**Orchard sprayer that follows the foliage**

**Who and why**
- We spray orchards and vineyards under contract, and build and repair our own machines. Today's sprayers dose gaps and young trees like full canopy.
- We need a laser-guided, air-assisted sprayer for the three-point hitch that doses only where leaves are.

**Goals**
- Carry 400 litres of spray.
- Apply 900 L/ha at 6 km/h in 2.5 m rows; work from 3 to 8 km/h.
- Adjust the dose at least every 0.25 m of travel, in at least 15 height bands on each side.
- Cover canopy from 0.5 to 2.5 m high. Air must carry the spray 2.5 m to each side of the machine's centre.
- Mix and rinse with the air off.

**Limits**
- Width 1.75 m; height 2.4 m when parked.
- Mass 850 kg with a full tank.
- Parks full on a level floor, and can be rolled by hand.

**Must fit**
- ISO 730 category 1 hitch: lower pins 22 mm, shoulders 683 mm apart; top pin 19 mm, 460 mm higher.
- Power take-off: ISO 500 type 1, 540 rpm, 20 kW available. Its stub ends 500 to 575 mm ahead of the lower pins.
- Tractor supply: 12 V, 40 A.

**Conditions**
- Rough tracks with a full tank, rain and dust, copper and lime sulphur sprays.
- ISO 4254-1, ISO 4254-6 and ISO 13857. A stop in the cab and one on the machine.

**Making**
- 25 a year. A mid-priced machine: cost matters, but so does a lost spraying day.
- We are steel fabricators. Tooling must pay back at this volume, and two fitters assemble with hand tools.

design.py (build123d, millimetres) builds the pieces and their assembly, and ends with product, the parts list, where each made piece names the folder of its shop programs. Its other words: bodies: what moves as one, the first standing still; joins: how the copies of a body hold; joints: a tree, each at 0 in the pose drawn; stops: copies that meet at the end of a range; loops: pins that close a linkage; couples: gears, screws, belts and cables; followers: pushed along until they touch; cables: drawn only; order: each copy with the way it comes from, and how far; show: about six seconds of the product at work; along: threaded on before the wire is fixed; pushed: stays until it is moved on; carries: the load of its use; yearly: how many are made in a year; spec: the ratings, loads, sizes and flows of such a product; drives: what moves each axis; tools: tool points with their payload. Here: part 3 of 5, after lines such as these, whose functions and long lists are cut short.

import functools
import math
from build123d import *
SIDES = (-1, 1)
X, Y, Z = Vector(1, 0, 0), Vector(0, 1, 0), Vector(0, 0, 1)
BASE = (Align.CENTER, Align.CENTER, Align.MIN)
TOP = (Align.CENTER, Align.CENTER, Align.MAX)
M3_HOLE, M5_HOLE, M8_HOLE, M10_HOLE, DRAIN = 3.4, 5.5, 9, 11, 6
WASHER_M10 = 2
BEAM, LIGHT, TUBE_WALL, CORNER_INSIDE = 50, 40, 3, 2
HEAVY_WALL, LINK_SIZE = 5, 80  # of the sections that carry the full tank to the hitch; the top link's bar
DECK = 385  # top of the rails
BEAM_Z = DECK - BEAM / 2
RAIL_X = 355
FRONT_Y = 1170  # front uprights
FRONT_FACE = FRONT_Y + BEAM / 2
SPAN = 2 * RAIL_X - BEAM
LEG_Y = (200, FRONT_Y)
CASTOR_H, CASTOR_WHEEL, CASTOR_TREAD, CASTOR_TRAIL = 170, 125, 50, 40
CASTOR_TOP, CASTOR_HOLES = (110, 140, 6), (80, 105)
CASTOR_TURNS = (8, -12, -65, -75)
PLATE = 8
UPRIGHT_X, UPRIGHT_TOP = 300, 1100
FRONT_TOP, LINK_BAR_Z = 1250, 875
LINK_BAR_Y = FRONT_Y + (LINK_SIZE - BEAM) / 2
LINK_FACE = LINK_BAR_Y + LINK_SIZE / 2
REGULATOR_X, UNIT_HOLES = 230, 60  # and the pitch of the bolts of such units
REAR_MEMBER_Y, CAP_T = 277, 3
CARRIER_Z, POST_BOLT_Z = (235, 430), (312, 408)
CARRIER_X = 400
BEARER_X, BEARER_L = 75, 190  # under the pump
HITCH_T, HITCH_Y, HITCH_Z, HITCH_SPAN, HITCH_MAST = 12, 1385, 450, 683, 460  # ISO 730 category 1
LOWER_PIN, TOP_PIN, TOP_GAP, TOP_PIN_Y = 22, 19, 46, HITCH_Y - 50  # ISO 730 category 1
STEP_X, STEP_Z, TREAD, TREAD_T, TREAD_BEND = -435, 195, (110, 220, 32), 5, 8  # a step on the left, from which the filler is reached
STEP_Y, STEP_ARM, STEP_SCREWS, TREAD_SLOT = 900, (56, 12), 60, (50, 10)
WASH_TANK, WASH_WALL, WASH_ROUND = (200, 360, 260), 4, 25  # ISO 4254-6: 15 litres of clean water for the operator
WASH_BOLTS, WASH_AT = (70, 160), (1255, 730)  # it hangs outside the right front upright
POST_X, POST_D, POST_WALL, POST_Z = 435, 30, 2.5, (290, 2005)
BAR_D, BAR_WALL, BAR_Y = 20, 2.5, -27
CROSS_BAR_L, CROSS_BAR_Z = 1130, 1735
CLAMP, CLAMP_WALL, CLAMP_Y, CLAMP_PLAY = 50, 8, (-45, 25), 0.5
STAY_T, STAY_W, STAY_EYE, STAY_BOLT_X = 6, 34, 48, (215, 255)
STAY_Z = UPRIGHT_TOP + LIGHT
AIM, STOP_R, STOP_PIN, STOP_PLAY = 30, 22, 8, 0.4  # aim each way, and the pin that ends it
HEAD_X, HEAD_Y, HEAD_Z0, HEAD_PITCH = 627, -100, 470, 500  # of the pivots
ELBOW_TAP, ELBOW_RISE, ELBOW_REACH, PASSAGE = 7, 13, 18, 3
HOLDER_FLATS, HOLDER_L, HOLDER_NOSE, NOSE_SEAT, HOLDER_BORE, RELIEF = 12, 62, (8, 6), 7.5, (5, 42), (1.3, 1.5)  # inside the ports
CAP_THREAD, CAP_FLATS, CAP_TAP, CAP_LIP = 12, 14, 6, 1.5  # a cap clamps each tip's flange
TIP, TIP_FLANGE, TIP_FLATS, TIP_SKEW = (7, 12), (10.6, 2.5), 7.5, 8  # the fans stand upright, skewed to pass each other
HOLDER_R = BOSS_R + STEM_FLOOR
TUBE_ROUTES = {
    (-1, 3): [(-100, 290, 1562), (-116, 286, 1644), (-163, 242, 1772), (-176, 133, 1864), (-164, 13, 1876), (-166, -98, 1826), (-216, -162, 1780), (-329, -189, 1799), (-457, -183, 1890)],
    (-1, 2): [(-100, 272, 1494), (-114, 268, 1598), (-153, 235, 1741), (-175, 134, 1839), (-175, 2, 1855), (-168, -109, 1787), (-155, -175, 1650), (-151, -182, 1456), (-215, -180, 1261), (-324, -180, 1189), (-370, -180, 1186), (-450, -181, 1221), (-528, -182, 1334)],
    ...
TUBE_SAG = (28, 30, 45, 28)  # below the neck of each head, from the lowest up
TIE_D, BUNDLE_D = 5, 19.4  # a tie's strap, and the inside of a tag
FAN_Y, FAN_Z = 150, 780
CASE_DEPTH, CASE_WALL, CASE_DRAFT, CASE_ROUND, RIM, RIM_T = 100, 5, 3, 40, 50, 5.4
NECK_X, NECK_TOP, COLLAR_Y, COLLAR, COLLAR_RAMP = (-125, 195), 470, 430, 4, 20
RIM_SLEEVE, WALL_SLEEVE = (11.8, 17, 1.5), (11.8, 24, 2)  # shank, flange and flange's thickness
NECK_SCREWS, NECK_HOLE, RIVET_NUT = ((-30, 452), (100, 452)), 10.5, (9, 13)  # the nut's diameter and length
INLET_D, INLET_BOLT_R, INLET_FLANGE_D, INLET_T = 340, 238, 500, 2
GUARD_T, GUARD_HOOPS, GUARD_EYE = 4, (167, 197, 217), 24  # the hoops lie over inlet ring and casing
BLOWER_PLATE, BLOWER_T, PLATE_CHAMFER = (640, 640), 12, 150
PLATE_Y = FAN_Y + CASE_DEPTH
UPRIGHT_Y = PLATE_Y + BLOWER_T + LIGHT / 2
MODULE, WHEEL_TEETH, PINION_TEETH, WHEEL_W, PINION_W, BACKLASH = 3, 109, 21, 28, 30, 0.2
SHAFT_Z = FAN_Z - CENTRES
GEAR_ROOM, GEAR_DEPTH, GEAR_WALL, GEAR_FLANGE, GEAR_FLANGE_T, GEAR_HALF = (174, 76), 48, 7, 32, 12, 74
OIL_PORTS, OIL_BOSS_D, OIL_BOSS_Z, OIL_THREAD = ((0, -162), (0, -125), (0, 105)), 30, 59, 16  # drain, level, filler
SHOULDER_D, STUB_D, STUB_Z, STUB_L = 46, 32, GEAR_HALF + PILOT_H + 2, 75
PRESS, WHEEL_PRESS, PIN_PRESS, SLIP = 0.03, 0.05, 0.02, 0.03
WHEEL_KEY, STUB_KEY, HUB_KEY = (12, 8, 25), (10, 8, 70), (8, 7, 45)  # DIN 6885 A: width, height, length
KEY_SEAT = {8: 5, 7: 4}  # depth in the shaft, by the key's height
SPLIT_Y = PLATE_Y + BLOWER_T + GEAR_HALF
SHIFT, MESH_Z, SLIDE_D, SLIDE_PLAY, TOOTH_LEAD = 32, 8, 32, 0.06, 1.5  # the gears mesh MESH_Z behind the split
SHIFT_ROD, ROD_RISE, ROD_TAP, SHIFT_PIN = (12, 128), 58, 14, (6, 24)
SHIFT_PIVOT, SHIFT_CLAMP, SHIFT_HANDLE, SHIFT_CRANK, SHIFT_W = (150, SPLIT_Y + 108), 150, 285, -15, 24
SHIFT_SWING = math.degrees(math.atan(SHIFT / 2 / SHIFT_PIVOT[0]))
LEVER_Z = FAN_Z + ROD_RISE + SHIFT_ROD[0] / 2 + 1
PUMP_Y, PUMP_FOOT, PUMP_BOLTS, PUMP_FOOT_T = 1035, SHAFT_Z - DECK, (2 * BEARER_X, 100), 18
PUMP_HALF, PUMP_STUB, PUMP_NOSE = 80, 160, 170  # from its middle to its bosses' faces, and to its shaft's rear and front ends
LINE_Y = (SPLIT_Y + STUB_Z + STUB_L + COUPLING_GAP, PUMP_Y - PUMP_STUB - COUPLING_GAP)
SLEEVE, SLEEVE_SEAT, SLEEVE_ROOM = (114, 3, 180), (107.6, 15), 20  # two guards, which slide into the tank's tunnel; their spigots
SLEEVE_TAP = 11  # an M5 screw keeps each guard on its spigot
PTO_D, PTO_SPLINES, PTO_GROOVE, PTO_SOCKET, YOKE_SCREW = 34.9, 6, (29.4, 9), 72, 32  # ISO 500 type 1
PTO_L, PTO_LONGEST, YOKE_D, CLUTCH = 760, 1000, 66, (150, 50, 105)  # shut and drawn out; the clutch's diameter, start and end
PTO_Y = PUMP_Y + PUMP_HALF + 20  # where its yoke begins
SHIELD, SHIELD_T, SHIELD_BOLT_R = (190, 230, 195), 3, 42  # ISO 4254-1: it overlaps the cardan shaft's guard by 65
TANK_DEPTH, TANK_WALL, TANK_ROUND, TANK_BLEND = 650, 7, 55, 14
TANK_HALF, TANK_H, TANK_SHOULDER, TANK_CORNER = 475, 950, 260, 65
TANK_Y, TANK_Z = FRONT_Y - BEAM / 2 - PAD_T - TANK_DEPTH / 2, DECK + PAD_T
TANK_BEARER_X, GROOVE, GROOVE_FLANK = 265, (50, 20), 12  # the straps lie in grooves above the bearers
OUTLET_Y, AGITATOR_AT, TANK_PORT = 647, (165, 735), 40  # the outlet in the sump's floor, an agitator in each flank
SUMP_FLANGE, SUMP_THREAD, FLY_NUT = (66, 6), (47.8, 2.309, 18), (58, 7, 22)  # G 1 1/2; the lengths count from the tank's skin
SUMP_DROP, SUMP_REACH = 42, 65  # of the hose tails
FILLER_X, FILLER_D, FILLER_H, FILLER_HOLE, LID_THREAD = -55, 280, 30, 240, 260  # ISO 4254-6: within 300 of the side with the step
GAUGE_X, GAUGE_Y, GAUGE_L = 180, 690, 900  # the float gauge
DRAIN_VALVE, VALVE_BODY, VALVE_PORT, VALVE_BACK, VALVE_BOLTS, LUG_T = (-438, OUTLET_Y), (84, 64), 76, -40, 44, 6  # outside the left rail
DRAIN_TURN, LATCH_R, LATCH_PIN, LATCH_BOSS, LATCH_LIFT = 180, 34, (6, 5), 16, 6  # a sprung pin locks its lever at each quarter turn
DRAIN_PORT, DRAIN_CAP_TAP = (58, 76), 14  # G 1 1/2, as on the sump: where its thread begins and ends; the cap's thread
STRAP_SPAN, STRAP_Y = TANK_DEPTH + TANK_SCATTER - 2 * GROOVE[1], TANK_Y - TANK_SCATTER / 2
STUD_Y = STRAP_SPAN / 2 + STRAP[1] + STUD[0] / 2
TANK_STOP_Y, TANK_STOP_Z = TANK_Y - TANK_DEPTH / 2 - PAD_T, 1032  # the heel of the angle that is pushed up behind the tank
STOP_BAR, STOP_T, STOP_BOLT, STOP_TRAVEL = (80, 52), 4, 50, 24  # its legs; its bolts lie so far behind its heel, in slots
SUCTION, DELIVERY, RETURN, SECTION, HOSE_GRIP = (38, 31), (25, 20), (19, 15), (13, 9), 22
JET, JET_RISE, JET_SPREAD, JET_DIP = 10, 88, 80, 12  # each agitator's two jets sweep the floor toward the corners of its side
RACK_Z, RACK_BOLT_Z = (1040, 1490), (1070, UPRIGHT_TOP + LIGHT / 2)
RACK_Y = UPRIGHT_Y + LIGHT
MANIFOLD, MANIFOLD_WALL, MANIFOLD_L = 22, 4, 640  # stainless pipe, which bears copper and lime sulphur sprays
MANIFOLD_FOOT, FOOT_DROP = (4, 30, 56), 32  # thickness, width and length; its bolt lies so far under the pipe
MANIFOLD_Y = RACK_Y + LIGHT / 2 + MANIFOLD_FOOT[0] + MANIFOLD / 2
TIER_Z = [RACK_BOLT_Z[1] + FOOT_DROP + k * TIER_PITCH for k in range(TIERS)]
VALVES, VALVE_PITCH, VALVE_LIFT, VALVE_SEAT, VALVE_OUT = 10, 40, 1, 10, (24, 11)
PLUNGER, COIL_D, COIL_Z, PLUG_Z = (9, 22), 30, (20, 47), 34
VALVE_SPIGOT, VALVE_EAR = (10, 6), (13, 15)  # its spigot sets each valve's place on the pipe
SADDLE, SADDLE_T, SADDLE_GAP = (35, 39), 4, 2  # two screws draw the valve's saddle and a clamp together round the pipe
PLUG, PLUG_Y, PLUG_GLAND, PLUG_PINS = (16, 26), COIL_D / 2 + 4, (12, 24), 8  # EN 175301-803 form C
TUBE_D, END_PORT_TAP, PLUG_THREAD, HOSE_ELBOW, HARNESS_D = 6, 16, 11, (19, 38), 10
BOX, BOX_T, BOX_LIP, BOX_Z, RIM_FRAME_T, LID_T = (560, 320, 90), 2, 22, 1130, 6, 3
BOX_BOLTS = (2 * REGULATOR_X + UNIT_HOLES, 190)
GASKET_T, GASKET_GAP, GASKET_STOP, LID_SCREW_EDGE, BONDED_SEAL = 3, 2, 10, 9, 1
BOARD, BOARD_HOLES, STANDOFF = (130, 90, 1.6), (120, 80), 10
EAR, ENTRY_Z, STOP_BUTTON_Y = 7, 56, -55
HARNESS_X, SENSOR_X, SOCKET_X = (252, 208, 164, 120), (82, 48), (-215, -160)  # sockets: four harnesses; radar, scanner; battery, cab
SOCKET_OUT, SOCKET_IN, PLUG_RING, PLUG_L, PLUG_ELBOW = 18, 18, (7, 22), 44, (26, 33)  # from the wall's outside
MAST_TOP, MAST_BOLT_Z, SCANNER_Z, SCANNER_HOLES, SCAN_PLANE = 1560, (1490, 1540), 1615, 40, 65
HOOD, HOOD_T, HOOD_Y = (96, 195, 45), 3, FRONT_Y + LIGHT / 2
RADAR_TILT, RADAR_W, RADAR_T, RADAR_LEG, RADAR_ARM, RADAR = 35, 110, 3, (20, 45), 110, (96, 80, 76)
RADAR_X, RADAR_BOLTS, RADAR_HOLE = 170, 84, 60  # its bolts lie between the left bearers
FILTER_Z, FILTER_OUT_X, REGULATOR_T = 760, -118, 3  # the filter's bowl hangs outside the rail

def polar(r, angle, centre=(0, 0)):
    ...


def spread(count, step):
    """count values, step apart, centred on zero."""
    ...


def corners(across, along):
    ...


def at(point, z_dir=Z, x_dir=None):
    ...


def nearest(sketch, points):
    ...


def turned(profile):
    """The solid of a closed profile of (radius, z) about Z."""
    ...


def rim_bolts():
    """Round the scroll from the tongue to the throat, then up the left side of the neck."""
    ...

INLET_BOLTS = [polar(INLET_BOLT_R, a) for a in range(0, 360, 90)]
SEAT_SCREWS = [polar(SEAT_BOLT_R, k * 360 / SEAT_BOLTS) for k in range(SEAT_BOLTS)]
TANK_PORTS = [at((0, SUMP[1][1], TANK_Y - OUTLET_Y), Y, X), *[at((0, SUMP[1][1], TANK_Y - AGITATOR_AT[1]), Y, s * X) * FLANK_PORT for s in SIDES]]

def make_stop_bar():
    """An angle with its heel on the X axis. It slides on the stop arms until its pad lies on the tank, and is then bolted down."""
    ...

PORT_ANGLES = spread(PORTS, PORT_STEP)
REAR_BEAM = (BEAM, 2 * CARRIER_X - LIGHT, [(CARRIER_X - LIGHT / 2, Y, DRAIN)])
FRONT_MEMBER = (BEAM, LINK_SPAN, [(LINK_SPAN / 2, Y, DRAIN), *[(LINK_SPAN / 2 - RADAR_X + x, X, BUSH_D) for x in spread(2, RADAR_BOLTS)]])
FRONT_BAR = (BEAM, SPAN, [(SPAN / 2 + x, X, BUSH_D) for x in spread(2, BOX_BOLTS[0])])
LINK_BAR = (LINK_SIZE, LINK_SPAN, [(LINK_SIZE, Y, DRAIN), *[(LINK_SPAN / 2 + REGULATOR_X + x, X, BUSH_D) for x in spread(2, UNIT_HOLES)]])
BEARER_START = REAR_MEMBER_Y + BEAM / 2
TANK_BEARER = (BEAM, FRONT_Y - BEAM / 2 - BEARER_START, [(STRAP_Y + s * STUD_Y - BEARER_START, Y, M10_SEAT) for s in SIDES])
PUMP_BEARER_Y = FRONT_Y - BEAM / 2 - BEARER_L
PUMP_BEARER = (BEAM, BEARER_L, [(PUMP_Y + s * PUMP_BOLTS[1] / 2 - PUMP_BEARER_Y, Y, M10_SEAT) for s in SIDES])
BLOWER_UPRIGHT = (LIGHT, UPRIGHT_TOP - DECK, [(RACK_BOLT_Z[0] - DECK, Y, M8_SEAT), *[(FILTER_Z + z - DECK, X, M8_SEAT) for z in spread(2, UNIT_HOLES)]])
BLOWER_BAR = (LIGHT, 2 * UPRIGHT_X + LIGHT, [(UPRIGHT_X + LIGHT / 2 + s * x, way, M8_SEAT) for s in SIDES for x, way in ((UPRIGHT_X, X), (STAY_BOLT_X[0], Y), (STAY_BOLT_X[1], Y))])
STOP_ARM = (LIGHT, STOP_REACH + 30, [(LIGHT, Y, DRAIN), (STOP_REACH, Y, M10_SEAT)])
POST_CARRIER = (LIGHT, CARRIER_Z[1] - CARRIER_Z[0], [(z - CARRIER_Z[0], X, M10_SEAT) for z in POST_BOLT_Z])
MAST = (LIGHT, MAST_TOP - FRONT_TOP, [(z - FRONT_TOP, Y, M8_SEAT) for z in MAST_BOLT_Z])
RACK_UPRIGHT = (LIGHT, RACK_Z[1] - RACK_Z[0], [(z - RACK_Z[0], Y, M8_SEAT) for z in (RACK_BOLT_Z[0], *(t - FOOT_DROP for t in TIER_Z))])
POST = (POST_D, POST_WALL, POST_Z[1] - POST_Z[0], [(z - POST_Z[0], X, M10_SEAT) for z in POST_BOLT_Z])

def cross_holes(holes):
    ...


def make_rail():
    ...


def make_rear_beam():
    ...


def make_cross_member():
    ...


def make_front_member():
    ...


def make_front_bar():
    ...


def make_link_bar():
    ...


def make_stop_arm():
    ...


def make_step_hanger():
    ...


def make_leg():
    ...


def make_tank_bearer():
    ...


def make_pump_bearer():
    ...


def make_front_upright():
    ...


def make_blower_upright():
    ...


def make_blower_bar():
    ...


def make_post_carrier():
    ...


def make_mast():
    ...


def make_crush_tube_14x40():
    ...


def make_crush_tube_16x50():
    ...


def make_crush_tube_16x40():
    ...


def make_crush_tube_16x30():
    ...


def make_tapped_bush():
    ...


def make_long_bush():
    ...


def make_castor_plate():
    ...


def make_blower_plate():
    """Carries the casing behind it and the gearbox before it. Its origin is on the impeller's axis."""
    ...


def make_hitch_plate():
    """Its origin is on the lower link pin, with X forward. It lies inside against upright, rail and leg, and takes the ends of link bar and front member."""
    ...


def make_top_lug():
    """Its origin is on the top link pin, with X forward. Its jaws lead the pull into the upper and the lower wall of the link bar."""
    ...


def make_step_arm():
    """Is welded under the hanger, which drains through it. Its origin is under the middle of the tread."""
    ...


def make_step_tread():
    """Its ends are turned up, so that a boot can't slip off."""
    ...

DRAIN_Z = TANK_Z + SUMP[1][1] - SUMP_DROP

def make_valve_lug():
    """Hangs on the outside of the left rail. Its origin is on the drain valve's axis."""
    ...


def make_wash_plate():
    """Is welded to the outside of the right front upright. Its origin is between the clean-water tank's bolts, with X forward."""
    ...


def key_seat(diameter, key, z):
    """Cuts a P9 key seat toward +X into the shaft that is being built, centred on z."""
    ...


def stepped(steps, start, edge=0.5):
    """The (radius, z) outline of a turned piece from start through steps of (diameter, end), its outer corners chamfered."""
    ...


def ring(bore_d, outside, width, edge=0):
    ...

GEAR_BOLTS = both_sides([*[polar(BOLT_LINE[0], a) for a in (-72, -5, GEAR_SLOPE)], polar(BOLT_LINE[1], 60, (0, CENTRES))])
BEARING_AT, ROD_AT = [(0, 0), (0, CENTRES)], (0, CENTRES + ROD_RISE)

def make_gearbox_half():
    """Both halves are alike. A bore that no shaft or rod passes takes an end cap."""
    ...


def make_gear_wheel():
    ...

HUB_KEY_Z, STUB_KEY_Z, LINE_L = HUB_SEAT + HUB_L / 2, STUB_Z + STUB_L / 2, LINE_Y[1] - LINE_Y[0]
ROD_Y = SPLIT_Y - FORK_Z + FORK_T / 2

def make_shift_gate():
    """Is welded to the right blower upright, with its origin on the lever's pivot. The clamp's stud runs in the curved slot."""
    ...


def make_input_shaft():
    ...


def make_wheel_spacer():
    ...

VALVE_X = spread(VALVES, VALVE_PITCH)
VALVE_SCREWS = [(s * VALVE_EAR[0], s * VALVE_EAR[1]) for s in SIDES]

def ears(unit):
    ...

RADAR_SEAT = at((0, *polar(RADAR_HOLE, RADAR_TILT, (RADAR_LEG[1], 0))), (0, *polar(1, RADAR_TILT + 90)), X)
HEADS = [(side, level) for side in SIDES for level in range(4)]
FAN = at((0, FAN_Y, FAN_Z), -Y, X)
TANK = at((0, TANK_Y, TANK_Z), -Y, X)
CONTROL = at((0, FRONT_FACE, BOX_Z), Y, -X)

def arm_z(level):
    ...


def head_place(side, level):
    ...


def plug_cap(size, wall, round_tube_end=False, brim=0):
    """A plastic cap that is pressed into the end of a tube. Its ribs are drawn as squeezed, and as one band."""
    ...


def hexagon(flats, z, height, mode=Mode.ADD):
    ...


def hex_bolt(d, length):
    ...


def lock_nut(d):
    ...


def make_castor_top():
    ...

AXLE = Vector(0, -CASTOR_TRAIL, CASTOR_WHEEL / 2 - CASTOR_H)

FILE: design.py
def make_castor_fork():
    """The brake's pedal, which joins the cheeks behind the wheel, is drawn released and as part of it."""
    half = CASTOR_TREAD / 2 + 5
    with BuildPart() as fork:
        with BuildSketch(Plane.YZ) as cheek:
            tips = [(AXLE.Y - 19, AXLE.Z - 15), (AXLE.Y + 12, AXLE.Z - 15)]
            Polygon((28, -17), (-30, -17), (-46, -45), *tips, (28, -36), align=None)
            fillet(nearest(cheek, tips), 12)
            Polygon((-40, -48), (-125, -60), (-125, -68), (-40, -75), align=None)  # the pedal
            with Locations((AXLE.Y + 8, AXLE.Z + 36)):
                Circle(4, mode=Mode.SUBTRACT)
        extrude(amount=half + 4, both=True)
        Box(2 * half, 200, 2 * CASTOR_H, mode=Mode.SUBTRACT)
        add(turned([(8.1, -12.1), (37, -12.1), (38, -20), (34, -30), (30, -30), (30, -19.9), (8.1, -19.9)]))
        with Locations(at(AXLE, X)):
            Cylinder(6, 2 * half + 2)
        with Locations(*[at(AXLE + X * (s * (half + 4)), s * X) for s in SIDES]):
            Cylinder(9, 6, align=BASE)
    return fork.part


def make_castor_wheel():
    r, half = CASTOR_WHEEL / 2, CASTOR_TREAD / 2
    side = [(6.05, half + 4.7), (16, half + 4.7), (18, 7), (38, 7), (41, half), (r - 10, half), (r - 3, half - 4), (r, half - 12)]
    return turned([*side, *[(x, -z) for x, z in side[::-1]]])


def make_lower_link_pin():
    """ISO 730 category 1, with its shoulder on z = 0."""
    collar = HITCH_SPAN / 2 - SPAN / 2
    with BuildPart() as pin:
        add(turned(stepped([(20, 0), (36, collar), (LOWER_PIN, collar + 58)], -HITCH_T - 26, 1.5)))
        cross_holes([(collar + 45, X, 12)])
    return pin.part


# ---------------------------------------------------------------- bought: liquid


def rod(start, way, diameter, length, mode=Mode.ADD):
    add(at(start, way) * Solid.make_cylinder(diameter / 2, length), mode=mode)


def barb(start, way, tail, length):
    rod(start, way, tail[0], length)
    rod(start, way, tail[1], length, Mode.SUBTRACT)


def splines(diameter, start, length, clear=0):
    """ISO 500 type 1: six straight splines."""
    with BuildPart() as shaft:
        with BuildSketch(Plane.XY.offset(start)):
            Circle(diameter / 2 + clear)
            with PolarLocations(diameter / 2, PTO_SPLINES):
                Trapezoid(9 - 4 * clear, 6, 80, rotation=-90, mode=Mode.SUBTRACT)
        extrude(amount=length)
    return shaft.part


PUMP_INLET, PUMP_OUTLET = Vector(-145, 60, 45), Vector(150, 60, 25)  # both point forward
SHIELD_BOLTS = [polar(SHIELD_BOLT_R, a) for a in (0, 120, 240)]
PUMP_SPIGOT_HOLE = Vector(0, SLEEVE_SEAT[1] / 2 - PUMP_HALF, -SLEEVE_SEAT[0] / 2)


def make_pump_case():
    """Three diaphragm heads round a crankcase, between a suction and a pressure ring. Y is along its shaft."""
    body = PUMP_HALF - SLEEVE_SEAT[1]
    with BuildPart() as pump:
        rod((0, -body, 0), Y, 150, 2 * body)
        rod((0, -PUMP_HALF, 0), Y, SLEEVE_SEAT[0], 2 * PUMP_HALF)
        for angle in (90, 210, 330):
            x, z = polar(1, angle)
            with Locations(at((0, 0, 0), (x, 0, z), Y)):
                add(turned([(0, 60), (45, 60), (45, 112), (62, 116), (62, 150), (45, 164), (0, 168)]))
                with Locations(*[(*polar(52, a), 150) for a in (45, 135, 225, 315)]):
                    Cylinder(8, 14, align=BASE)
            for side in SIDES:
                rod((128 * x, 0, 128 * z), side * Y, 46, PUMP_HALF - 2)
        for y in (-52, 45):
            with Locations(at((0, y, 0), Y)):
                Torus(126, 15)
        rod((-105, -20, 50), Z, 40, 110)  # oil sight glass
        with Locations(at((112, 20, 50), Z)):
            add(turned([(0, 0), (14, 0), (14, 40), (40, 55), (46, 80), (34, 104), (0, 112)]))  # damper
        for x in (-BEARER_X, BEARER_X):
            with Locations((x, 0, -PUMP_FOOT)):
                Box(44, PUMP_BOLTS[1] + 36, PUMP_FOOT_T, align=BASE)
                Box(12, 56, PUMP_FOOT - 70, align=BASE)
        with Locations(*[(x, y, -PUMP_FOOT) for x, y in corners(*PUMP_BOLTS)]):
            Cylinder(5, PUMP_FOOT_T, align=BASE, mode=Mode.SUBTRACT)  # M10
        barb(PUMP_INLET, Y, SUCTION, 35)
        rod(PUMP_INLET, -Y, SUCTION[0], 125)
        barb(PUMP_OUTLET, Y, DELIVERY, 30)
        rod(PUMP_OUTLET, -Y, 34, 30)
        for z, x in SHIELD_BOLTS:
            rod((x, PUMP_HALF, z), -Y, 8, 16, Mode.SUBTRACT)
        rod(PUMP_SPIGOT_HOLE, Z, 5, SLEEVE_TAP, Mode.SUBTRACT)
        rod((0, -PUMP_HALF, 0), Y, 35.1, 2 * PUMP_HALF, Mode.SUBTRACT)
        rod((0, -30.1, 0), Y, 62, 60.2, Mode.SUBTRACT)
    return pump.part


def make_pump_crank():
    with BuildPart() as crank:
        add(turned(stepped([(STUB_D - SLIP, STUB_L - PUMP_STUB), (35, -30), (60, 30), (35, PUMP_HALF + 14)], -PUMP_STUB)))
        add(splines(PTO_D, PUMP_HALF + 14, PUMP_NOSE - PUMP_HALF - 14))
        add(Pos(0, 0, PTO_Y - PUMP_Y + YOKE_SCREW - PTO_GROOVE[1] / 2) * ring(PTO_GROOVE[0], 2 * PTO_D, PTO_GROOVE[1]), mode=Mode.SUBTRACT)
        key_seat(STUB_D, STUB_KEY, STUB_L / 2 - PUMP_STUB)
    return crank.part


def make_pto_shaft():
    """A telescopic cardan shaft with its clutch; a sunk screw in the groove of the pump's splines keeps it on."""
    with BuildPart() as shaft:
        add(turned(stepped([(YOKE_D, CLUTCH[1]), (CLUTCH[0], CLUTCH[2]), (96, CLUTCH[2] + 115), (44, PTO_L - 150), (96, PTO_L - 50), (YOKE_D, PTO_L)], 0, 3)))
        for start in (0, PTO_L - PTO_SOCKET):
            add(splines(PTO_D, start, PTO_SOCKET, 0.05), mode=Mode.SUBTRACT)
        rod((0, 0, YOKE_SCREW), Y, 8, YOKE_D, Mode.SUBTRACT)
    return shaft.part


def make_pto_guard():
    """A cone over each joint, and the tube between them."""
    outside = [(72, 0), (72, 20), (68, 28), (70, 45), (65, 53), (67, 70), (62, 78), (64, 95), (58, 115), (37, 140), (33, 145)]
    inside = [(69, 0), (54, 110.2), (22.1, 110.2), (22.1, 130), (30, 130)]
    near, far = CLUTCH[2] + 5, PTO_L - 40
    skins = [[*[(r, near + z) for r, z in skin], *[(r, far - z) for r, z in skin[::-1]]] for skin in (outside, inside)]
    return turned([*skins[0], *skins[1][::-1]])


def make_input_shield():
    """Stands on the pump, round the clutch and the mouth of the cardan shaft's guard. A key reaches the yoke's screw through its side."""
    (root, mouth), length = (d / 2 for d in SHIELD[:2]), SHIELD[2]
    with BuildPart() as shield:
        add(turned([(22, 0), (root, 0), (mouth, length), (mouth - SHIELD_T, length), (root - SHIELD_T, SHIELD_T), (22, SHIELD_T)]))
        for point in SHIELD_BOLTS:
            rod((*point, 0), Z, M8_HOLE, SHIELD_T, Mode.SUBTRACT)
        rod((0, 0, PTO_Y + YOKE_SCREW - PUMP_Y - PUMP_HALF), Y, M8_HOLE, mouth, Mode.SUBTRACT)
    return shield.part


FILTER_AT = Vector(-UPRIGHT_X - LIGHT / 2, UPRIGHT_Y, FILTER_Z)
FILTER_PORTS = [Vector(FILTER_OUT_X, 135, z) for z in (-50, 10)]  # in, out


def make_suction_filter():
    """Its origin is between the bolts of its lug."""
    with BuildPart() as unit:
        with Locations((FILTER_OUT_X, 72, 0)):
            add(turned([(0, -290), (30, -286), (46, -270), (48, -110), (56, -110), (56, -78), (48, -78), (48, 32), (38, 42), (0, 42)]))
        with Locations((-3, 40, 0)):
            Box(6, 112, UNIT_HOLES + 30)
        with Locations((FILTER_OUT_X / 2, 72, 0)):
            Box(-FILTER_OUT_X, 30, 60)
        for z in spread(2, UNIT_HOLES):
            rod((0, 0, z), -X, M8_HOLE, 6, Mode.SUBTRACT)
        for port in FILTER_PORTS:
            rod(port, -Y, 48, 40)
            barb(port, Y, SUCTION, 30)
    return unit.part


REGULATOR_AT = Vector(REGULATOR_X, LINK_FACE, LINK_BAR_Z)
REGULATOR_IN, REGULATOR_BYPASS = Vector(PUMP_OUTLET.X - REGULATOR_X, 38, -135), [Vector(58, 38 - y, -135) for y in spread(2, 34)]
REGULATOR_BLOCK = Vector(-130, 22, -115)
REGULATOR_OUT = [REGULATOR_BLOCK + Vector(x, 30, -z) for z, x in corners(26, 26)]

def make_regulator():
    """Pressure regulator, relief valve, pressure filter and gauge. Its origin is between the bolts of its bracket."""
    with BuildPart() as unit:
        with Locations((0, REGULATOR_T / 2, -58)):
            Box(100, REGULATOR_T, 160)
        with Locations((0, 10, -105)):
            Box(80, 18, 30)
        rod((-100, 38, -105), X, 68, 178)
        rod((-110, 28, -110), X, 40, 20)
        with Locations((58, 38, -120)):
            Box(28, 60, 30)
        with Locations(REGULATOR_BLOCK):
            Box(50, 60, 56)
        with Locations((-5, 38, -105)):
            add(turned([(0, -150), (20, -148), (28, -138), (30, -52), (35, -52), (35, -36), (25, -36), (25, 0), (0, 0)]))  # filter bowl
        with Locations((-5, 60, -105)):
            with Locations(Rot(-90, 0, 0)):
                add(turned([(0, 0), (16, 0), (16, 28), (27, 30), (24, 72), (0, 76)]))  # knob
        rod((48, 62, -90), Z, 16, 20)
        with Locations(at((48, 50, -46), Y)):
            add(turned([(0, 0), (31, 0), (33, 28), (29, 28), (29, 25), (0, 25)]))  # gauge
        for x in spread(2, UNIT_HOLES):
            rod((x, 0, 0), Y, M8_HOLE, REGULATOR_T, Mode.SUBTRACT)
        barb(REGULATOR_IN, -Z, DELIVERY, 34)
        for port in REGULATOR_BYPASS:
            barb(port, -Z, RETURN, 34)
        for port in REGULATOR_OUT:
            barb(port, Y, SECTION, 24)
    return unit.part


def make_drain_valve():
    """A three-way valve: +X to the sump, +Y up to the filter, and -X out to a thread for a drain or flushing hose. Two posts end its lever's swing."""
    (diameter, thick), (start, end) = VALVE_BODY, DRAIN_PORT
    post = math.degrees(2 * math.asin((LATCH_BOSS + STOP_PIN) / 4 / LATCH_R))
    with BuildPart() as valve:
        Cylinder(diameter / 2, thick)
        with Locations(at((0, 0, 0), -X)):
            add(turned(stepped([(54, start), (SUMP_THREAD[0], end)], 0, 1)))
        for way in (X, Y):
            rod((0, 0, 0), way, SUCTION[0], VALVE_PORT)
        for way in (X, Y, -X):
            rod((0, 0, 0), way, SUCTION[1], 2 * VALVE_PORT, Mode.SUBTRACT)
        Cylinder(30.05, 44.1, mode=Mode.SUBTRACT)
        rod((0, 0, 0), Z, 16.1, thick, Mode.SUBTRACT)
        for turn in range(0, DRAIN_TURN + 1, 90):
            rod((*polar(LATCH_R, 90 - turn), thick / 2), -Z, LATCH_PIN[0] + 0.2, LATCH_PIN[1] + 1, Mode.SUBTRACT)
        for turn in (-post, DRAIN_TURN + post):
            rod((*polar(LATCH_R, 90 - turn), thick / 2), Z, STOP_PIN, 8)
        for x in spread(2, VALVE_BOLTS):
            rod((x, 0, VALVE_BACK), Z, 18, 10)
            rod((x, 0, VALVE_BACK), Z, 8, 13, Mode.SUBTRACT)
    return valve.part


def make_drain_handle():
    """The valve's plug with its T passage, which joins sump and filter. At a quarter turn the sump drains; at a half turn the pump draws rinsing water."""
    top = VALVE_BODY[1] / 2
    with BuildPart() as plug:
        add(turned(stepped([(60, 22), (16, top + 1), (34, top + 22)], -22)))
        with BuildSketch(Plane.XY.offset(top + 10)):
            SlotCenterPoint((0, 35), (0, 70), 20)
        extrude(amount=12)
        rod((0, LATCH_R, top + 1), Z, LATCH_BOSS, 10)
        rod((0, LATCH_R, top), Z, LATCH_PIN[0] + 0.2, 22, Mode.SUBTRACT)
        rod((0, LATCH_R, top + 5), Z, 10.2, 3 + LATCH_LIFT, Mode.SUBTRACT)
        cross_holes([(0, Y, SUCTION[1])])
        rod((0, 0, 0), X, SUCTION[1] - 1, 31, Mode.SUBTRACT)
    return plug.part


def make_drain_latch():
    """The lever's locking pin, with the valve's face on z = 0. It is pulled by its knob; its spring isn't drawn."""
    return turned(stepped([(LATCH_PIN[0], 5), (10, 8), (LATCH_PIN[0], 22.5), (12, 32), (22, 38)], -LATCH_PIN[1]))


def make_drain_cap():
    """A screw cap with two wings, and a stud for its chain's swivel. Its gasket lies on the port's end at z = 0, and is drawn as part of it."""
    with BuildPart() as cap:
        add(turned(stepped([(FLY_NUT[0], 6), (12, 12)], -DRAIN_CAP_TAP, 2)))
        with Locations(*[(s * (FLY_NUT[0] / 2 + 4), 0, -4) for s in SIDES]):
            Box(12, 6, 14)
        rod((0, 0, 0), -Z, SUMP_THREAD[0], DRAIN_CAP_TAP, Mode.SUBTRACT)
    return cap.part


def make_level_gauge():
    """A float in a slotted tube, and a dial that faces the driver. Its works aren't drawn."""
    with BuildPart() as gauge:
        add(turned(stepped([(TANK_PORT - 6, -TANK_WALL), (TANK_PORT, 0), (TANK_PORT + 16, 8), (24, 30)], -GAUGE_L, 1)))
        rod((0, 0, -GAUGE_L), Z, TANK_PORT - 10, GAUGE_L - 20, Mode.SUBTRACT)
        with Locations((0, 0, -GAUGE_L / 2)):
            Box(8, TANK_PORT, GAUGE_L - 60, mode=Mode.SUBTRACT)
        with Locations(at((0, -15, 62), Y)):
            add(turned([(0, 0), (38, 0), (40, 30), (36, 30), (36, 27), (0, 27)]))
    return gauge.part


def wash_form(grow):
    """What lies within one skin of the clean-water tank."""
    with BuildPart() as form:
        with Locations((0, 0, WASH_TANK[2] / 2)):
            Box(*[size + 2 * grow for size in WASH_TANK])
        fillet(form.edges(), WASH_ROUND + grow)
    return form.part


def make_wash_tank():
    """The operator's clean water. Its origin is between its inserts, with Y up. Its vented cap and its tap are drawn as part of it."""
    top, face, skin = WASH_TANK[1] / 2, WASH_TANK[2], WASH_WALL / 2
    tap = Vector(0, 28 - top, face + 28)
    with BuildPart() as tank:
        add(wash_form(0))
        add(wash_form(-WASH_WALL), mode=Mode.SUBTRACT)
        for x, y in corners(*WASH_BOLTS):
            rod((x, y, skin), Z, 22, 18)
            rod((x, y, 0), Z, 8, 14, Mode.SUBTRACT)
        rod((0, top - skin, face / 2), Y, 110, 24)
        rod((0, top + 30, face / 2), -Y, PASSAGE, 40, Mode.SUBTRACT)
        rod((0, tap.Y, face - skin), Z, 24, 42)
        rod(tap, -Y, 16, 40)
        rod(tap, Y, 14, 30)
    return tank.part


def make_sump_boss():
    """It is round, so that it can be spin-welded into the sump, and it ends flush inside."""
    with BuildPart() as boss:
        add(turned(stepped([(SUMP_THREAD[0], -SUMP_FLANGE[1]), (SUMP_FLANGE[0], 0), (TANK_PORT, TANK_WALL)], -SUMP_THREAD[2], 1)))
        Cylinder(SUCTION[1] / 2, 2 * SUMP_DROP, mode=Mode.SUBTRACT)
    return boss.part


def sump_elbow(tail):
    """Its tail points toward -X. The fly nut and the gasket that hold it on its boss, turned any way, are drawn as part of it."""
    outside, top, bottom = FLY_NUT
    with BuildPart() as elbow:
        add(turned(stepped([(tail[0] + 6, -bottom), (outside, -top)], -SUMP_DROP - tail[0] / 2 - 2, 1)))
        rod((0, 0, 0), -Z, SUMP_THREAD[0], SUMP_THREAD[2], Mode.SUBTRACT)
        barb((0, 0, -SUMP_DROP), -X, tail, SUMP_REACH)
        rod((0, 0, 0), -Z, tail[1] - 1, SUMP_DROP + tail[1] / 4, Mode.SUBTRACT)
    return elbow.part


def make_agitator():
    """Its riser passes through the boss, and ends just above the tank's floor in two jets toward +X."""
    with BuildPart() as agitator:
        add(sump_elbow(RETURN))
        add(turned(stepped([(SUCTION[1] - 1, JET_RISE + 12)], -SUMP_THREAD[2] - 2, 2)))
        rod((0, 0, -SUMP_DROP), Z, RETURN[1] - 1, SUMP_DROP + JET_RISE + JET / 2 + 2, Mode.SUBTRACT)
        for angle in spread(2, JET_SPREAD):
            rod((0, 0, JET_RISE), (*polar(1, angle), -math.tan(math.radians(JET_DIP))), JET, SUCTION[1], Mode.SUBTRACT)
    return agitator.part


def make_filler_ring():
    r = FILLER_D / 2
    return turned([(r + 8, 0), (r + 8, 30), (LID_THREAD / 2, 30), (LID_THREAD / 2, 8), (r - 22, 8), (r - 22, 0)])


def make_tank_lid():
    r = LID_THREAD / 2
    with BuildPart() as lid:
        add(turned([(r - 4, 14), (r, 14), (r, 30), (r + 22, 30), (r + 22, 36), (r - 10, 42), (30, 46), (28, 58), (0, 58), (0, 40), (r - 4, 34)]))
        with Locations(*[Rot(0, 0, a) * Pos(80, 0, 48) for a in range(0, 360, 90)]):
            Box(84, 8, 16)
    return lid.part


def make_basket():
    r = FILLER_D / 2 - 22.5
    with BuildPart() as basket:
        add(turned([(r + 8, 8), (r + 8, 11), (r - 2, 11), (r - 22, -178), (0, -178), (0, -180), (r - 20, -180), (r, 8)]))
        with Locations(*[(*polar(56, a), -179) for a in range(0, 360, 60)]):
            Cylinder(22, 4, mode=Mode.SUBTRACT)  # mesh windows
    return basket.part


def saddle(side, hole):
    """The upper (1) or the lower (-1) half of a clamp round a manifold, which runs along X with its top on z = 0."""
    with BuildPart() as half:
        with BuildSketch(Plane.XY.offset((side * SADDLE_GAP - MANIFOLD) / 2)):
            RectangleRounded(*SADDLE, 4.5)
            with Locations(*VALVE_SCREWS):
                Circle(hole / 2, mode=Mode.SUBTRACT)
        extrude(amount=side * ((MANIFOLD - SADDLE_GAP) / 2 + SADDLE_T))
        rod((-VALVE_PITCH / 2, 0, -MANIFOLD / 2), X, MANIFOLD, VALVE_PITCH, Mode.SUBTRACT)
    return half.part


def make_valve_body():
    """It stands on z = 0 with its saddle and its O-ring spigot below, its outlet toward -Y and its two pins toward +Y."""
    with BuildPart() as valve:
        add(saddle(1, 4.4))
        rod((0, 0, SADDLE_T), -Z, VALVE_SPIGOT[0] - 2 * SLIP, SADDLE_T + VALVE_SPIGOT[1])
        rod((0, 0, SADDLE_T), Z, 24, COIL_Z[0] - SADDLE_T)
        with Locations((0, 0, COIL_Z[0])):
            add(turned(stepped([(COIL_D, COIL_Z[1] - COIL_Z[0]), (14, COIL_Z[1] - COIL_Z[0] + 5)], 0, 1)))
        rod((0, 0, VALVE_OUT[1]), -Y, 12, VALVE_OUT[0])
        with Locations((0, COIL_D / 2, PLUG_Z)):
            Box(18, 8, 18)
        with Locations(*[(x, PLUG_Y, PLUG_Z) for x in spread(2, PLUG_PINS)]):
            Box(0.6, 14, 3)
        rod((0, PLUG_Y, PLUG_Z), -Y, 3, 7, Mode.SUBTRACT)
        rod((0, 0, -VALVE_SPIGOT[1]), Z, PASSAGE, 20, Mode.SUBTRACT)
        rod((0, 0, VALVE_SEAT), Z, PLUNGER[0] + 0.2, PLUNGER[1] + VALVE_LIFT, Mode.SUBTRACT)
        rod((0, 0, VALVE_OUT[1]), -Y, PASSAGE, VALVE_OUT[0], Mode.SUBTRACT)
        rod((0, -VALVE_OUT[0], VALVE_OUT[1]), Y, TUBE_D, 10, Mode.SUBTRACT)
    return valve.part


def make_valve_plunger():
    r = PLUNGER[0] / 2
    return turned([(0, 0), (r - 1.5, 0), (r - 1.5, 3), (r, 4), (r, PLUNGER[1]), (0, PLUNGER[1])])


def make_valve_plug():
    """It sits on its gasket at y = 0, with its lead downward. Its captive M3 screw is drawn as part of it."""
    size, length = PLUG
    with BuildPart() as plug:
        with Locations((0, length / 2, 0)):
            Box(size, length, size)
        rod((0, length / 2, 0), -Z, *PLUG_GLAND)
        rod((0, 0, 0), -Y, 3, 5)
        rod((0, length, 0), Y, 5.5, 2)
        with Locations(*[(x, 0, 0) for x in spread(2, PLUG_PINS)]):
            Box(0.8, 16, 3.4, mode=Mode.SUBTRACT)
    return plug.part


def make_hose_elbow():
    with BuildPart() as elbow:
        Cylinder(OIL_THREAD / 2, PLUG_THREAD, align=TOP)
        hexagon(22, 0, 7)
        Cylinder(10, 30, align=BASE)
        barb((0, 0, HOSE_ELBOW[0]), X, SECTION, HOSE_ELBOW[1])
        rod((0, 0, -PLUG_THREAD), Z, 10, PLUG_THREAD + HOSE_ELBOW[0] + 5, Mode.SUBTRACT)
    return elbow.part


def make_tube_elbow():
    """A swivelling push-in elbow, with its mouth toward -X."""
    with BuildPart() as elbow:
        Cylinder(5, ELBOW_TAP, align=TOP)
        hexagon(13, 0, 5)
        Cylinder(5.5, ELBOW_RISE + 5.5, align=BASE)
        rod((0, 0, ELBOW_RISE), -X, 10, ELBOW_REACH)
        rod((0, 0, -ELBOW_TAP), Z, 4, ELBOW_TAP + ELBOW_RISE + 2.5, Mode.SUBTRACT)
        rod((0, 0, ELBOW_RISE), -X, TUBE_D, ELBOW_REACH, Mode.SUBTRACT)
    return elbow.part


def make_spray_tip():
    """It stands on its flange. Its slot, its fan and the flats that key it lie along X."""
    r, length = TIP[0] / 2, TIP[1]
    with BuildPart() as tip:
        add(turned([(0, 0), (TIP_FLANGE[0] / 2, 0), (TIP_FLANGE[0] / 2, TIP_FLANGE[1]), (r, TIP_FLANGE[1]), (r, length - 1), (r - 1, length), (0, length)]))
        rod((0, 0, 0), Z, PASSAGE, length - 3, Mode.SUBTRACT)
        Cylinder(0.5, length, align=BASE, mode=Mode.SUBTRACT)
        with Locations((0, 0, length)):
            Box(12, 1.4, 4, mode=Mode.SUBTRACT)
        Box(CAP_THREAD, TIP_FLATS, length, align=BASE, mode=Mode.INTERSECT)
    return tip.part


def make_tip_cap():
    with BuildPart() as cap:
        hexagon(CAP_FLATS, -CAP_TAP, CAP_TAP + TIP_FLANGE[1] + CAP_LIP)
        rod((0, 0, TIP_FLANGE[1]), -Z, CAP_THREAD, 2 * CAP_TAP, Mode.SUBTRACT)
        rod((0, 0, 0), Z, TIP[0] + 0.1, TIP[1], Mode.SUBTRACT)
    return cap.part


def make_tag():
    """A label that is wrapped round a bundle of tubes, which runs along X."""
    with BuildPart() as tag:
        rod((-20, 0, 0), X, BUNDLE_D + 1.6, 40)
        with Locations((0, -10, -12)):
            Box(40, 1, 30)
        rod((-20, 0, 0), X, BUNDLE_D, 40, Mode.SUBTRACT)
    return tag.part


# ---------------------------------------------------------------- bought: electrics


def box_unit(unit, fins=0):
    """A cased unit with two ears, centred on its origin."""
    (x, y), size = unit
    with BuildPart() as case:
        with BuildSketch():
            RectangleRounded(*size[:2], 4)
        extrude(amount=size[2])
        with BuildSketch():
            with Locations(*[(u - x, v - y) for u, v in ears(unit)]):
                Rectangle(2 * EAR + 6, 2 * EAR, align=Align.CENTER)
                Circle(M3_HOLE / 2, mode=Mode.SUBTRACT)
        extrude(amount=BOARD[2])
        if fins:
            with Locations(*[(u, 0, size[2]) for u in spread(fins, 8)]):
                Box(4, size[1], 12, mode=Mode.SUBTRACT)
    return case.part


def panel_part(hole, outside, inside):
    """A part that is nutted into a wall of the box: its shank lies below z = 0, and steps rise outside."""
    return turned(stepped([(hole, 0), *outside], -inside, 1))


def panel_socket(hole):
    """It is put through the wall from within, with its finished lead. Its nut and its plug go onto the same thread."""
    return turned(stepped([(hole - 2, -BOX_T - 3), (hole + 8, -BOX_T), (hole, SOCKET_OUT)], -SOCKET_IN))


def panel_plug(hole, elbow=None):
    """With the ring that screws onto its socket, drawn as one, simplified. An elbow leads toward +Y."""
    with BuildPart() as plug:
        add(turned(stepped([(hole + 6, PLUG_RING[1]), (hole, PLUG_L)], PLUG_RING[0], 1)))
        if elbow:
            rod((0, 0, elbow[1]), Y, HARNESS_D + 7, elbow[0])
        rod((0, 0, 0), Z, hole, SOCKET_OUT, Mode.SUBTRACT)
    return plug.part


def panel_nut(thread):
    with BuildPart() as nut:
        hexagon(thread + 6, 0, 5)
        Cylinder(thread / 2, 10, mode=Mode.SUBTRACT)
    return nut.part


def make_scanner_body():
    with BuildPart() as body:
        with BuildSketch():
            RectangleRounded(60, 60, 6)
        extrude(amount=48)
        with Locations(*corners(SCANNER_HOLES, SCANNER_HOLES)):
            Cylinder(1.5, 7, align=BASE, mode=Mode.SUBTRACT)
        rod((0, 0, 20), Z, 6.1, 28, Mode.SUBTRACT)
        rod((0, 0, 30), Z, 30, 10.2, Mode.SUBTRACT)
    return body.part


def make_scanner_window():
    return turned([(26, 48), (28, 48), (24, 87), (0, 87), (0, 82), (22.4, 82)])


def make_scanner_mirror():
    with BuildPart() as rotor:
        add(turned([(0, 21), (3, 21), (3, 30.1), (14.7, 30.1), (14.7, 40.1), (3, 40.1), (3, 50), (14, 50), (14, 80), (0, 80)]))
        split(bisect_by=Plane((0, 0, SCAN_PLANE), z_dir=(-1, 0, -1)))
    return rotor.part


def make_radar():
    with BuildPart() as radar:
        with BuildSketch():
            RectangleRounded(*RADAR[:2], 12)
        extrude(amount=RADAR[2], taper=3)
        fillet(radar.faces().sort_by(Axis.Z)[-1].edges(), 6)
        with Locations(*[(x, 0) for x in spread(2, UNIT_HOLES)]):
            Cylinder(4, 14, align=BASE, mode=Mode.SUBTRACT)
    return radar.part


# ---------------------------------------------------------------- where the copies stand

LEGS = [(s * RAIL_X, y) for y in LEG_Y for s in SIDES]
SWIVELS = [Pos(x, y, CASTOR_H) * Rot(0, 0, turn) for (x, y), turn in zip(LEGS, CASTOR_TURNS)]
CLAMPS = [at((s * POST_X, CLAMP_Y[0], z), Y, X) for s, z in [*[(s, arm_z(k)) for s, k in HEADS], *[(s, CROSS_BAR_Z) for s in SIDES]]]
EYES = [at((s * HEAD_X, BAR_Y - BAR_D / 2, arm_z(k)), -Y, s * X) for s, k in HEADS]
PORT_PLACES = [head_place(*head) * Rot(0, 0, angle) for head in HEADS for angle in PORT_ANGLES]
HOLDERS = [port * at((HOLDER_R, 0, 0), X, Y) for port in PORT_PLACES]
TIP_SEATS = [holder * Pos(0, 0, HOLDER_L) * Rot(0, 0, TIP_SKEW) for holder in HOLDERS]
GEARBOX = [at((0, SPLIT_Y, SHAFT_Z), s * Y, -s * X) for s in SIDES]  # rear half, front half
INPUT = at((0, SPLIT_Y, SHAFT_Z), Y, Z)
PINION = at((0, SPLIT_Y, FAN_Z), -Y, Z)
IMPELLER = Pos(0, FAN_Y - SPLIT_Y, 0) * PINION
LINE = at((0, LINE_Y[0], SHAFT_Z), Y, Z)
PUMP = at((0, PUMP_Y, SHAFT_Z), Y, Z)
HUBS = [INPUT * Pos(0, 0, STUB_Z), LINE * Pos(0, 0, STUB_L) * Rot(180, 0, 0), LINE * Pos(0, 0, LINE_L - STUB_L), PUMP * Pos(0, 0, STUB_L - PUMP_STUB) * Rot(180, 0, 0)]
GUARDS = [at((0, y, SHAFT_Z), way, screw) * Pos(0, 0, -SLEEVE_SEAT[1]) for y, way, screw in ((SPLIT_Y + GEAR_HALF, Y, X), (PUMP_Y - PUMP_HALF, -Y, -Z))]
PUMP_FACE = PUMP * Pos(0, 0, PUMP_HALF)
ROD = at((0, ROD_Y, FAN_Z + ROD_RISE), Y, Z)
GATE = Pos(*SHIFT_PIVOT, LEVER_Z + PLATE)
SHIFTER = Pos(*SHIFT_PIVOT, LEVER_Z) * Rot(0, 0, SHIFT_SWING)  # in gear
SEATS = [half * Pos(*place) for place in BEARING_AT for half in GEARBOX]  # input rear and front, pinion rear and front
MANIFOLDS = [at((0, MANIFOLD_Y, z), X, Y) for z in TIER_Z]
VALVE_AT = [Vector(x, MANIFOLD_Y, z + MANIFOLD / 2) for z in TIER_Z for x in VALVE_X]
HOSE_LANES = ((0, 0), (40, 40), (55, 60), (70, 80))  # how far each elbow leans forward, and its hose hangs before it
HOSE_ELBOWS = [at((MANIFOLD_L / 2, MANIFOLD_Y, z), X, (0, *polar(1, lean - 90))) for z, (lean, _) in zip(TIER_Z, HOSE_LANES)]
FILLER = at((FILLER_X, TANK_Y, TANK_Z + TANK_H + FILLER_H))
SUMP_PLACES = [TANK * port for port in TANK_PORTS]
DRAIN_PLACE = at((*DRAIN_VALVE, DRAIN_Z), -Y, X)
DRAIN_LATCH, DRAIN_CAP = DRAIN_PLACE * Pos(0, LATCH_R, VALVE_BODY[1] / 2), DRAIN_PLACE * at((-DRAIN_PORT[1], 0, 0), -X, Z)
LUG = DRAIN_PLACE * Pos(0, 0, VALVE_BACK - LUG_T)
STEP = Pos(STEP_X, STEP_Y, STEP_Z)
WASH = at((RAIL_X + BEAM / 2, *WASH_AT), X, Y)
PADS = {
    **{owner: Pos(x, TANK_Y, DECK) for owner, x in (("Tank bearer-1", -TANK_BEARER_X), ("Tank bearer-2", TANK_BEARER_X), ("Rail-2", RAIL_X))},
    "Link bar-1": at((0, FRONT_Y - BEAM / 2, LINK_BAR_Z), -Y, Z),
    "Stop bar-1": at((0, TANK_STOP_Y, TANK_STOP_Z + STOP_T + STOP_BAR[1] / 2), Y, Z),
}
STUDS = [(i * TANK_BEARER_X, STRAP_Y + j * STUD_Y) for i in SIDES for j in SIDES]
SCANNER = at((0, HOOD_Y, SCANNER_Z), Y, -X)
RADAR_FOOT = at((-RADAR_X, FRONT_FACE, BEAM_Z), Y, -X)
RADAR_PLACE = RADAR_FOOT * RADAR_SEAT * Pos(0, 0, RADAR_T)
HARNESS_PLACES, SENSOR_PLACES, SUPPLY_PLACES = ([CONTROL * at((x, -BOX[1] / 2, ENTRY_Z), -Y, -X) for x in row] for row in (HARNESS_X, SENSOR_X, SOCKET_X))
BUTTON, VENT = (CONTROL * at((s * BOX[0] / 2, STOP_BUTTON_Y, ENTRY_Z), s * X, Y) for s in SIDES)
ON_STANDOFFS = CONTROL * Pos(0, 0, STANDOFF)
YOKE = at((0, PTO_Y, SHAFT_Z), Y, Z)
LOWER_PINS = [at((s * SPAN / 2, HITCH_Y, HITCH_Z), s * X, -Z) for s in SIDES]

# Hollow sections that bolts pass through: their sizes and their places
BOLTED = {
    "Tank bearer": (TANK_BEARER, [at((s * TANK_BEARER_X, BEARER_START, BEAM_Z), Y, X) for s in SIDES]),
    "Pump bearer": (PUMP_BEARER, [at((s * BEARER_X, PUMP_BEARER_Y, BEAM_Z), Y, X) for s in SIDES]),
    "Blower upright": (BLOWER_UPRIGHT, [Pos(s * UPRIGHT_X, UPRIGHT_Y, DECK) for s in SIDES]),
    "Blower bar": (BLOWER_BAR, [at((-BLOWER_BAR[1] / 2, UPRIGHT_Y, RACK_BOLT_Z[1]), X, Y)]),
    "Stop arm": (STOP_ARM, [at((s * UPRIGHT_X, UPRIGHT_Y + LIGHT / 2, TANK_STOP_Z - LIGHT / 2), Y, X) for s in SIDES]),
    "Post carrier": (POST_CARRIER, [Pos(s * CARRIER_X, 0, CARRIER_Z[0]) for s in SIDES]),
    "Mast": (MAST, [Pos(0, FRONT_Y, FRONT_TOP)]),
    "Rack upright": (RACK_UPRIGHT, [Pos(s * UPRIGHT_X, RACK_Y, RACK_Z[0]) for s in SIDES]),
    "Post": (POST, [Pos(s * POST_X, 0, POST_Z[0]) for s in SIDES]),
}
BUSHED = {
    name: (section, [at((-section[1] / 2, y, z), X, Y) for y, z in places])
    for name, section, places in (
        ("Front member", FRONT_MEMBER, [(FRONT_Y, BEAM_Z)]),
        ("Link bar", LINK_BAR, [(LINK_BAR_Y, LINK_BAR_Z)]),
        ("Front bar", FRONT_BAR, [(FRONT_Y, BOX_Z + z) for z in spread(2, BOX_BOLTS[1])]),
    )
}
BUSHES = {BEAM: "Tapped bush", LINK_SIZE: "Long bush"}
WELDED_IN = {}  # crush tubes and bushes, by piece: the section that each is welded into, and its place
for name, (section, places) in (BOLTED | BUSHED).items():
    for n, place in enumerate(places, 1):
        for z, way, seat in [hole for hole in section[-1] if hole[2] > DRAIN]:
            piece = BUSHES[section[0]] if name in BUSHED else f"Crush tube {seat:.0f}x{section[0]}"
            WELDED_IN.setdefault(piece, []).append((f"{name}-{n}", place * at(Z * z - way * (section[0] / 2), way)))


def key_on(shaft, diameter, key, z):
    return shaft * at((diameter / 2 - KEY_SEAT[key[1]], 0, z), X, Z)


def tag_place(head, index):
    before, here, after = (Vector(p) for p in (TUBE_ROUTES[head] * 2)[index - 1 + len(TUBE_ROUTES[head]) :][:3])
    along = ((after - here).normalized() + (here - before).normalized()).normalized() * head[0]
    return at(here, along.cross(Y), along)


def tie_place(side, level):
    """Where a bundle of tubes is tied, before it fans out over its head."""
    head = head_place(side, level)
    along = head.position - Vector(TUBE_ROUTES[side, level][-1])
    return at((head * Pos(-35, -side * TUBE_SAG[level], 76)).position, along, along.cross(Y) * -side)


# Bolted joints: the place under the head, and the grip to the nut
RIM_JOINTS = [(FAN * Pos(*p, RIM_T + RIM_SLEEVE[2]), 2 * (RIM_T + RIM_SLEEVE[2])) for p in rim_bolts()]
INLET_JOINTS = [(FAN * Pos(*p, CASE_DEPTH + WALL_SLEEVE[2] + GUARD_T), GUARD_T + WALL_SLEEVE[2] + CASE_WALL + INLET_T) for p in INLET_BOLTS]
GEAR_JOINTS = [(GEARBOX[1] * Pos(*p, GEAR_FLANGE_T), 2 * GEAR_FLANGE_T) for p in GEAR_BOLTS]
STAY_JOINTS = [(at((s * x, UPRIGHT_Y, STAY_Z + STAY_T)), STAY_T + LIGHT) for s in SIDES for x in STAY_BOLT_X]
FILTER_JOINTS = [(at(FILTER_AT + Vector(-6, 0, z), -X), 6 + LIGHT) for z in spread(2, UNIT_HOLES)]
HOOD_JOINTS = [(at((0, HOOD_Y + HOOD_T, z), Y), HOOD_T + LIGHT) for z in MAST_BOLT_Z]
MANIFOLD_JOINTS = [(at((s * UPRIGHT_X, RACK_Y - LIGHT / 2, z - FOOT_DROP), -Y), MANIFOLD_FOOT[0] + LIGHT) for z in TIER_Z[1:] for s in SIDES]
RACK_JOINTS = [(at((s * UPRIGHT_X, UPRIGHT_Y - LIGHT / 2, z), -Y), 2 * LIGHT + foot) for foot, z in zip((0, MANIFOLD_FOOT[0]), RACK_BOLT_Z) for s in SIDES]
POST_JOINTS = [(at((s * (POST_X + POST_D / 2), 0, z), s * X, Y), POST_D + LIGHT) for s in SIDES for z in POST_BOLT_Z]
STOP_JOINTS = [(Pos(s * UPRIGHT_X, TANK_STOP_Y - STOP_BOLT, TANK_STOP_Z + STOP_T + WASHER_M10), WASHER_M10 + STOP_T + LIGHT) for s in SIDES]
SHORT_JOINTS = STAY_JOINTS + FILTER_JOINTS + HOOD_JOINTS + MANIFOLD_JOINTS
M8_JOINTS = RIM_JOINTS + INLET_JOINTS + GEAR_JOINTS + SHORT_JOINTS + RACK_JOINTS
SEAT_PLACES = [FAN * Pos(*p, CASE_WALL + WALL_SLEEVE[2] - CASE_DEPTH) for p in SEAT_SCREWS]
PATCH_BOLTS = {
    "radar": [RADAR_FOOT * RADAR_SEAT * at((x, 0, 0), -Z) for x in spread(2, UNIT_HOLES)],
    "radar bracket": [RADAR_FOOT * Pos(x, 0, RADAR_T) for x in spread(2, RADAR_BOLTS)],
    "box": [CONTROL * Pos(*p, BOX_T + BONDED_SEAL) for p in corners(*BOX_BOLTS)],
    "regulator": [at(REGULATOR_AT + Vector(x, REGULATOR_T, 0), Y) for x in spread(2, UNIT_HOLES)],
    "shield": [PUMP_FACE * Pos(*p, SHIELD_T) for p in SHIELD_BOLTS],
    "drain": [LUG * at((x, 0, 0), -Z) for x in spread(2, VALVE_BOLTS)],
    "wash tank": [WASH * at((*p, 0), -Z) for p in corners(*WASH_BOLTS)],
}
NECK_PLACES = [FAN * at((*p, s * (CASE_DEPTH + COLLAR)), s * Z) for s in SIDES for p in NECK_SCREWS]


def nuts(joints):
    return [place * Pos(0, 0, -grip) * Rot(180, 0, 0) for place, grip in joints]


def copies(places, piece):
    return [place * piece for place in places]


if __name__ == "__main__":
    assembly = Compound(children=[
        *copies([at((s * RAIL_X, BEAM / 2, BEAM_Z), Y, X) for s in SIDES], make_rail()),  # Rail
        at((-REAR_BEAM[1] / 2, 0, BEAM_Z), X, Y) * make_rear_beam(),  # Rear beam-1
        at((-SPAN / 2, REAR_MEMBER_Y, BEAM_Z), X, Y) * make_cross_member(),  # Cross member-1
        *copies(BUSHED["Front member"][1], make_front_member()),  # Front member

        *copies(BUSHED["Link bar"][1], make_link_bar()),  # Link bar
        *copies(BUSHED["Front bar"][1], make_front_bar()),  # Front bar
        *copies([Pos(x, y, CASTOR_H + PLATE) for x, y in LEGS], make_leg()),  # Leg
        *copies([Pos(x, y, CASTOR_H) for x, y in LEGS], make_castor_plate()),  # Castor plate
        *copies(BOLTED["Tank bearer"][1], make_tank_bearer()),  # Tank bearer
        *copies(BOLTED["Pump bearer"][1], make_pump_bearer()),  # Pump bearer
        *copies([Pos(s * RAIL_X, FRONT_Y, DECK) for s in SIDES], make_front_upright()),  # Front upright
        *copies(BOLTED["Blower upright"][1], make_blower_upright()),  # Blower upright
        *copies(BOLTED["Blower bar"][1], make_blower_bar()),  # Blower bar
        at((0, PLATE_Y + BLOWER_T, FAN_Z), -Y, X) * make_blower_plate(),  # Blower plate-1
        *copies(BOLTED["Stop arm"][1], make_stop_arm()),  # Stop arm
        Pos(0, TANK_STOP_Y, TANK_STOP_Z) * make_stop_bar(),  # Stop bar-1
        GATE * make_shift_gate(),  # Shift gate-1
        LUG * make_valve_lug(),  # Valve lug-1
        Pos(-RAIL_X, STEP_Y, STEP_Z) * make_step_hanger(),  # Step hanger-1
        STEP * Pos(0, 0, -STEP_ARM[1]) * make_step_arm(),  # Step arm-1
        STEP * make_step_tread(),  # Step tread-1
        WASH * make_wash_plate(),  # Wash plate-1
        *copies(BOLTED["Post carrier"][1], make_post_carrier()),  # Post carrier
        *copies(BOLTED["Mast"][1], make_mast()),  # Mast
        *copies([place for _, place in WELDED_IN["Tapped bush"]], make_tapped_bush()),  # Tapped bush
        *copies([place for _, place in WELDED_IN["Long bush"]], make_long_bush()),  # Long bush
        *copies([place for _, place in WELDED_IN["Crush tube 14x40"]], make_crush_tube_14x40()),  # Crush tube 14x40
        *copies([place for _, place in WELDED_IN["Crush tube 16x50"]], make_crush_tube_16x50()),  # Crush tube 16x50
        *copies([place for _, place in WELDED_IN["Crush tube 16x40"]], make_crush_tube_16x40()),  # Crush tube 16x40
        *copies([place for _, place in WELDED_IN["Crush tube 16x30"]], make_crush_tube_16x30()),  # Crush tube 16x30
        *copies([at((x, HITCH_Y, HITCH_Z), X, Y) for x in (-SPAN / 2, SPAN / 2 - HITCH_T)], make_hitch_plate()),  # Hitch plate
        *copies([at((x, TOP_PIN_Y, HITCH_Z + HITCH_MAST), X, Y) for x in (-TOP_GAP / 2 - PLATE, TOP_GAP / 2)], make_top_lug()),  # Top lug
        *copies([at((s * x, y, BEAM_Z), way, X) for x, y, way in ((RAIL_X, FRONT_FACE, Y), (BEARER_X, PUMP_BEARER_Y, -Y)) for s in SIDES], plug_cap(BEAM, HEAVY_WALL)),  # Tube cap 50
        *copies([Pos(s * RAIL_X, FRONT_Y, FRONT_TOP) for s in SIDES], plug_cap(BEAM, TUBE_WALL)),  # Upright cap
        *copies([*[Pos(s * CARRIER_X, 0, CARRIER_Z[1]) for s in SIDES], Pos(0, FRONT_Y, MAST_TOP), *[place * Pos(0, 0, STOP_ARM[1]) for place in BOLTED["Stop arm"][1]]], plug_cap(LIGHT, TUBE_WALL)),  # Tube cap 40
        *copies(LOWER_PINS, make_lower_link_pin()),  # Lower link pin
        *copies(nuts([(place, HITCH_T) for place in LOWER_PINS]), lock_nut(20)),  # Lock nut M20
        *copies([Pos(x, y, CASTOR_H) for x, y in LEGS], make_castor_top()),  # Castor top
        *copies(SWIVELS, make_castor_fork()),  # Castor fork
        *copies([place * at(AXLE, X) for place in SWIVELS], make_castor_wheel()),  # Castor wheel
        *copies([at((x + u, y + v, CASTOR_H - CASTOR_TOP[2]), -Z) for x, y in LEGS for u, v in corners(*CASTOR_HOLES)], hex_bolt(10, 16)),  # Bolt M10x16, thread lock
        *copies(GEARBOX, make_gearbox_half()),  # Gearbox half
        INPUT * make_input_shaft(),  # Input shaft-1
        INPUT * Pos(0, 0, -MESH_Z) * make_gear_wheel(),  # Gear wheel-1
        INPUT * Pos(0, 0, WHEEL_W / 2 - MESH_Z) * make_wheel_spacer(),  # Wheel spacer-1
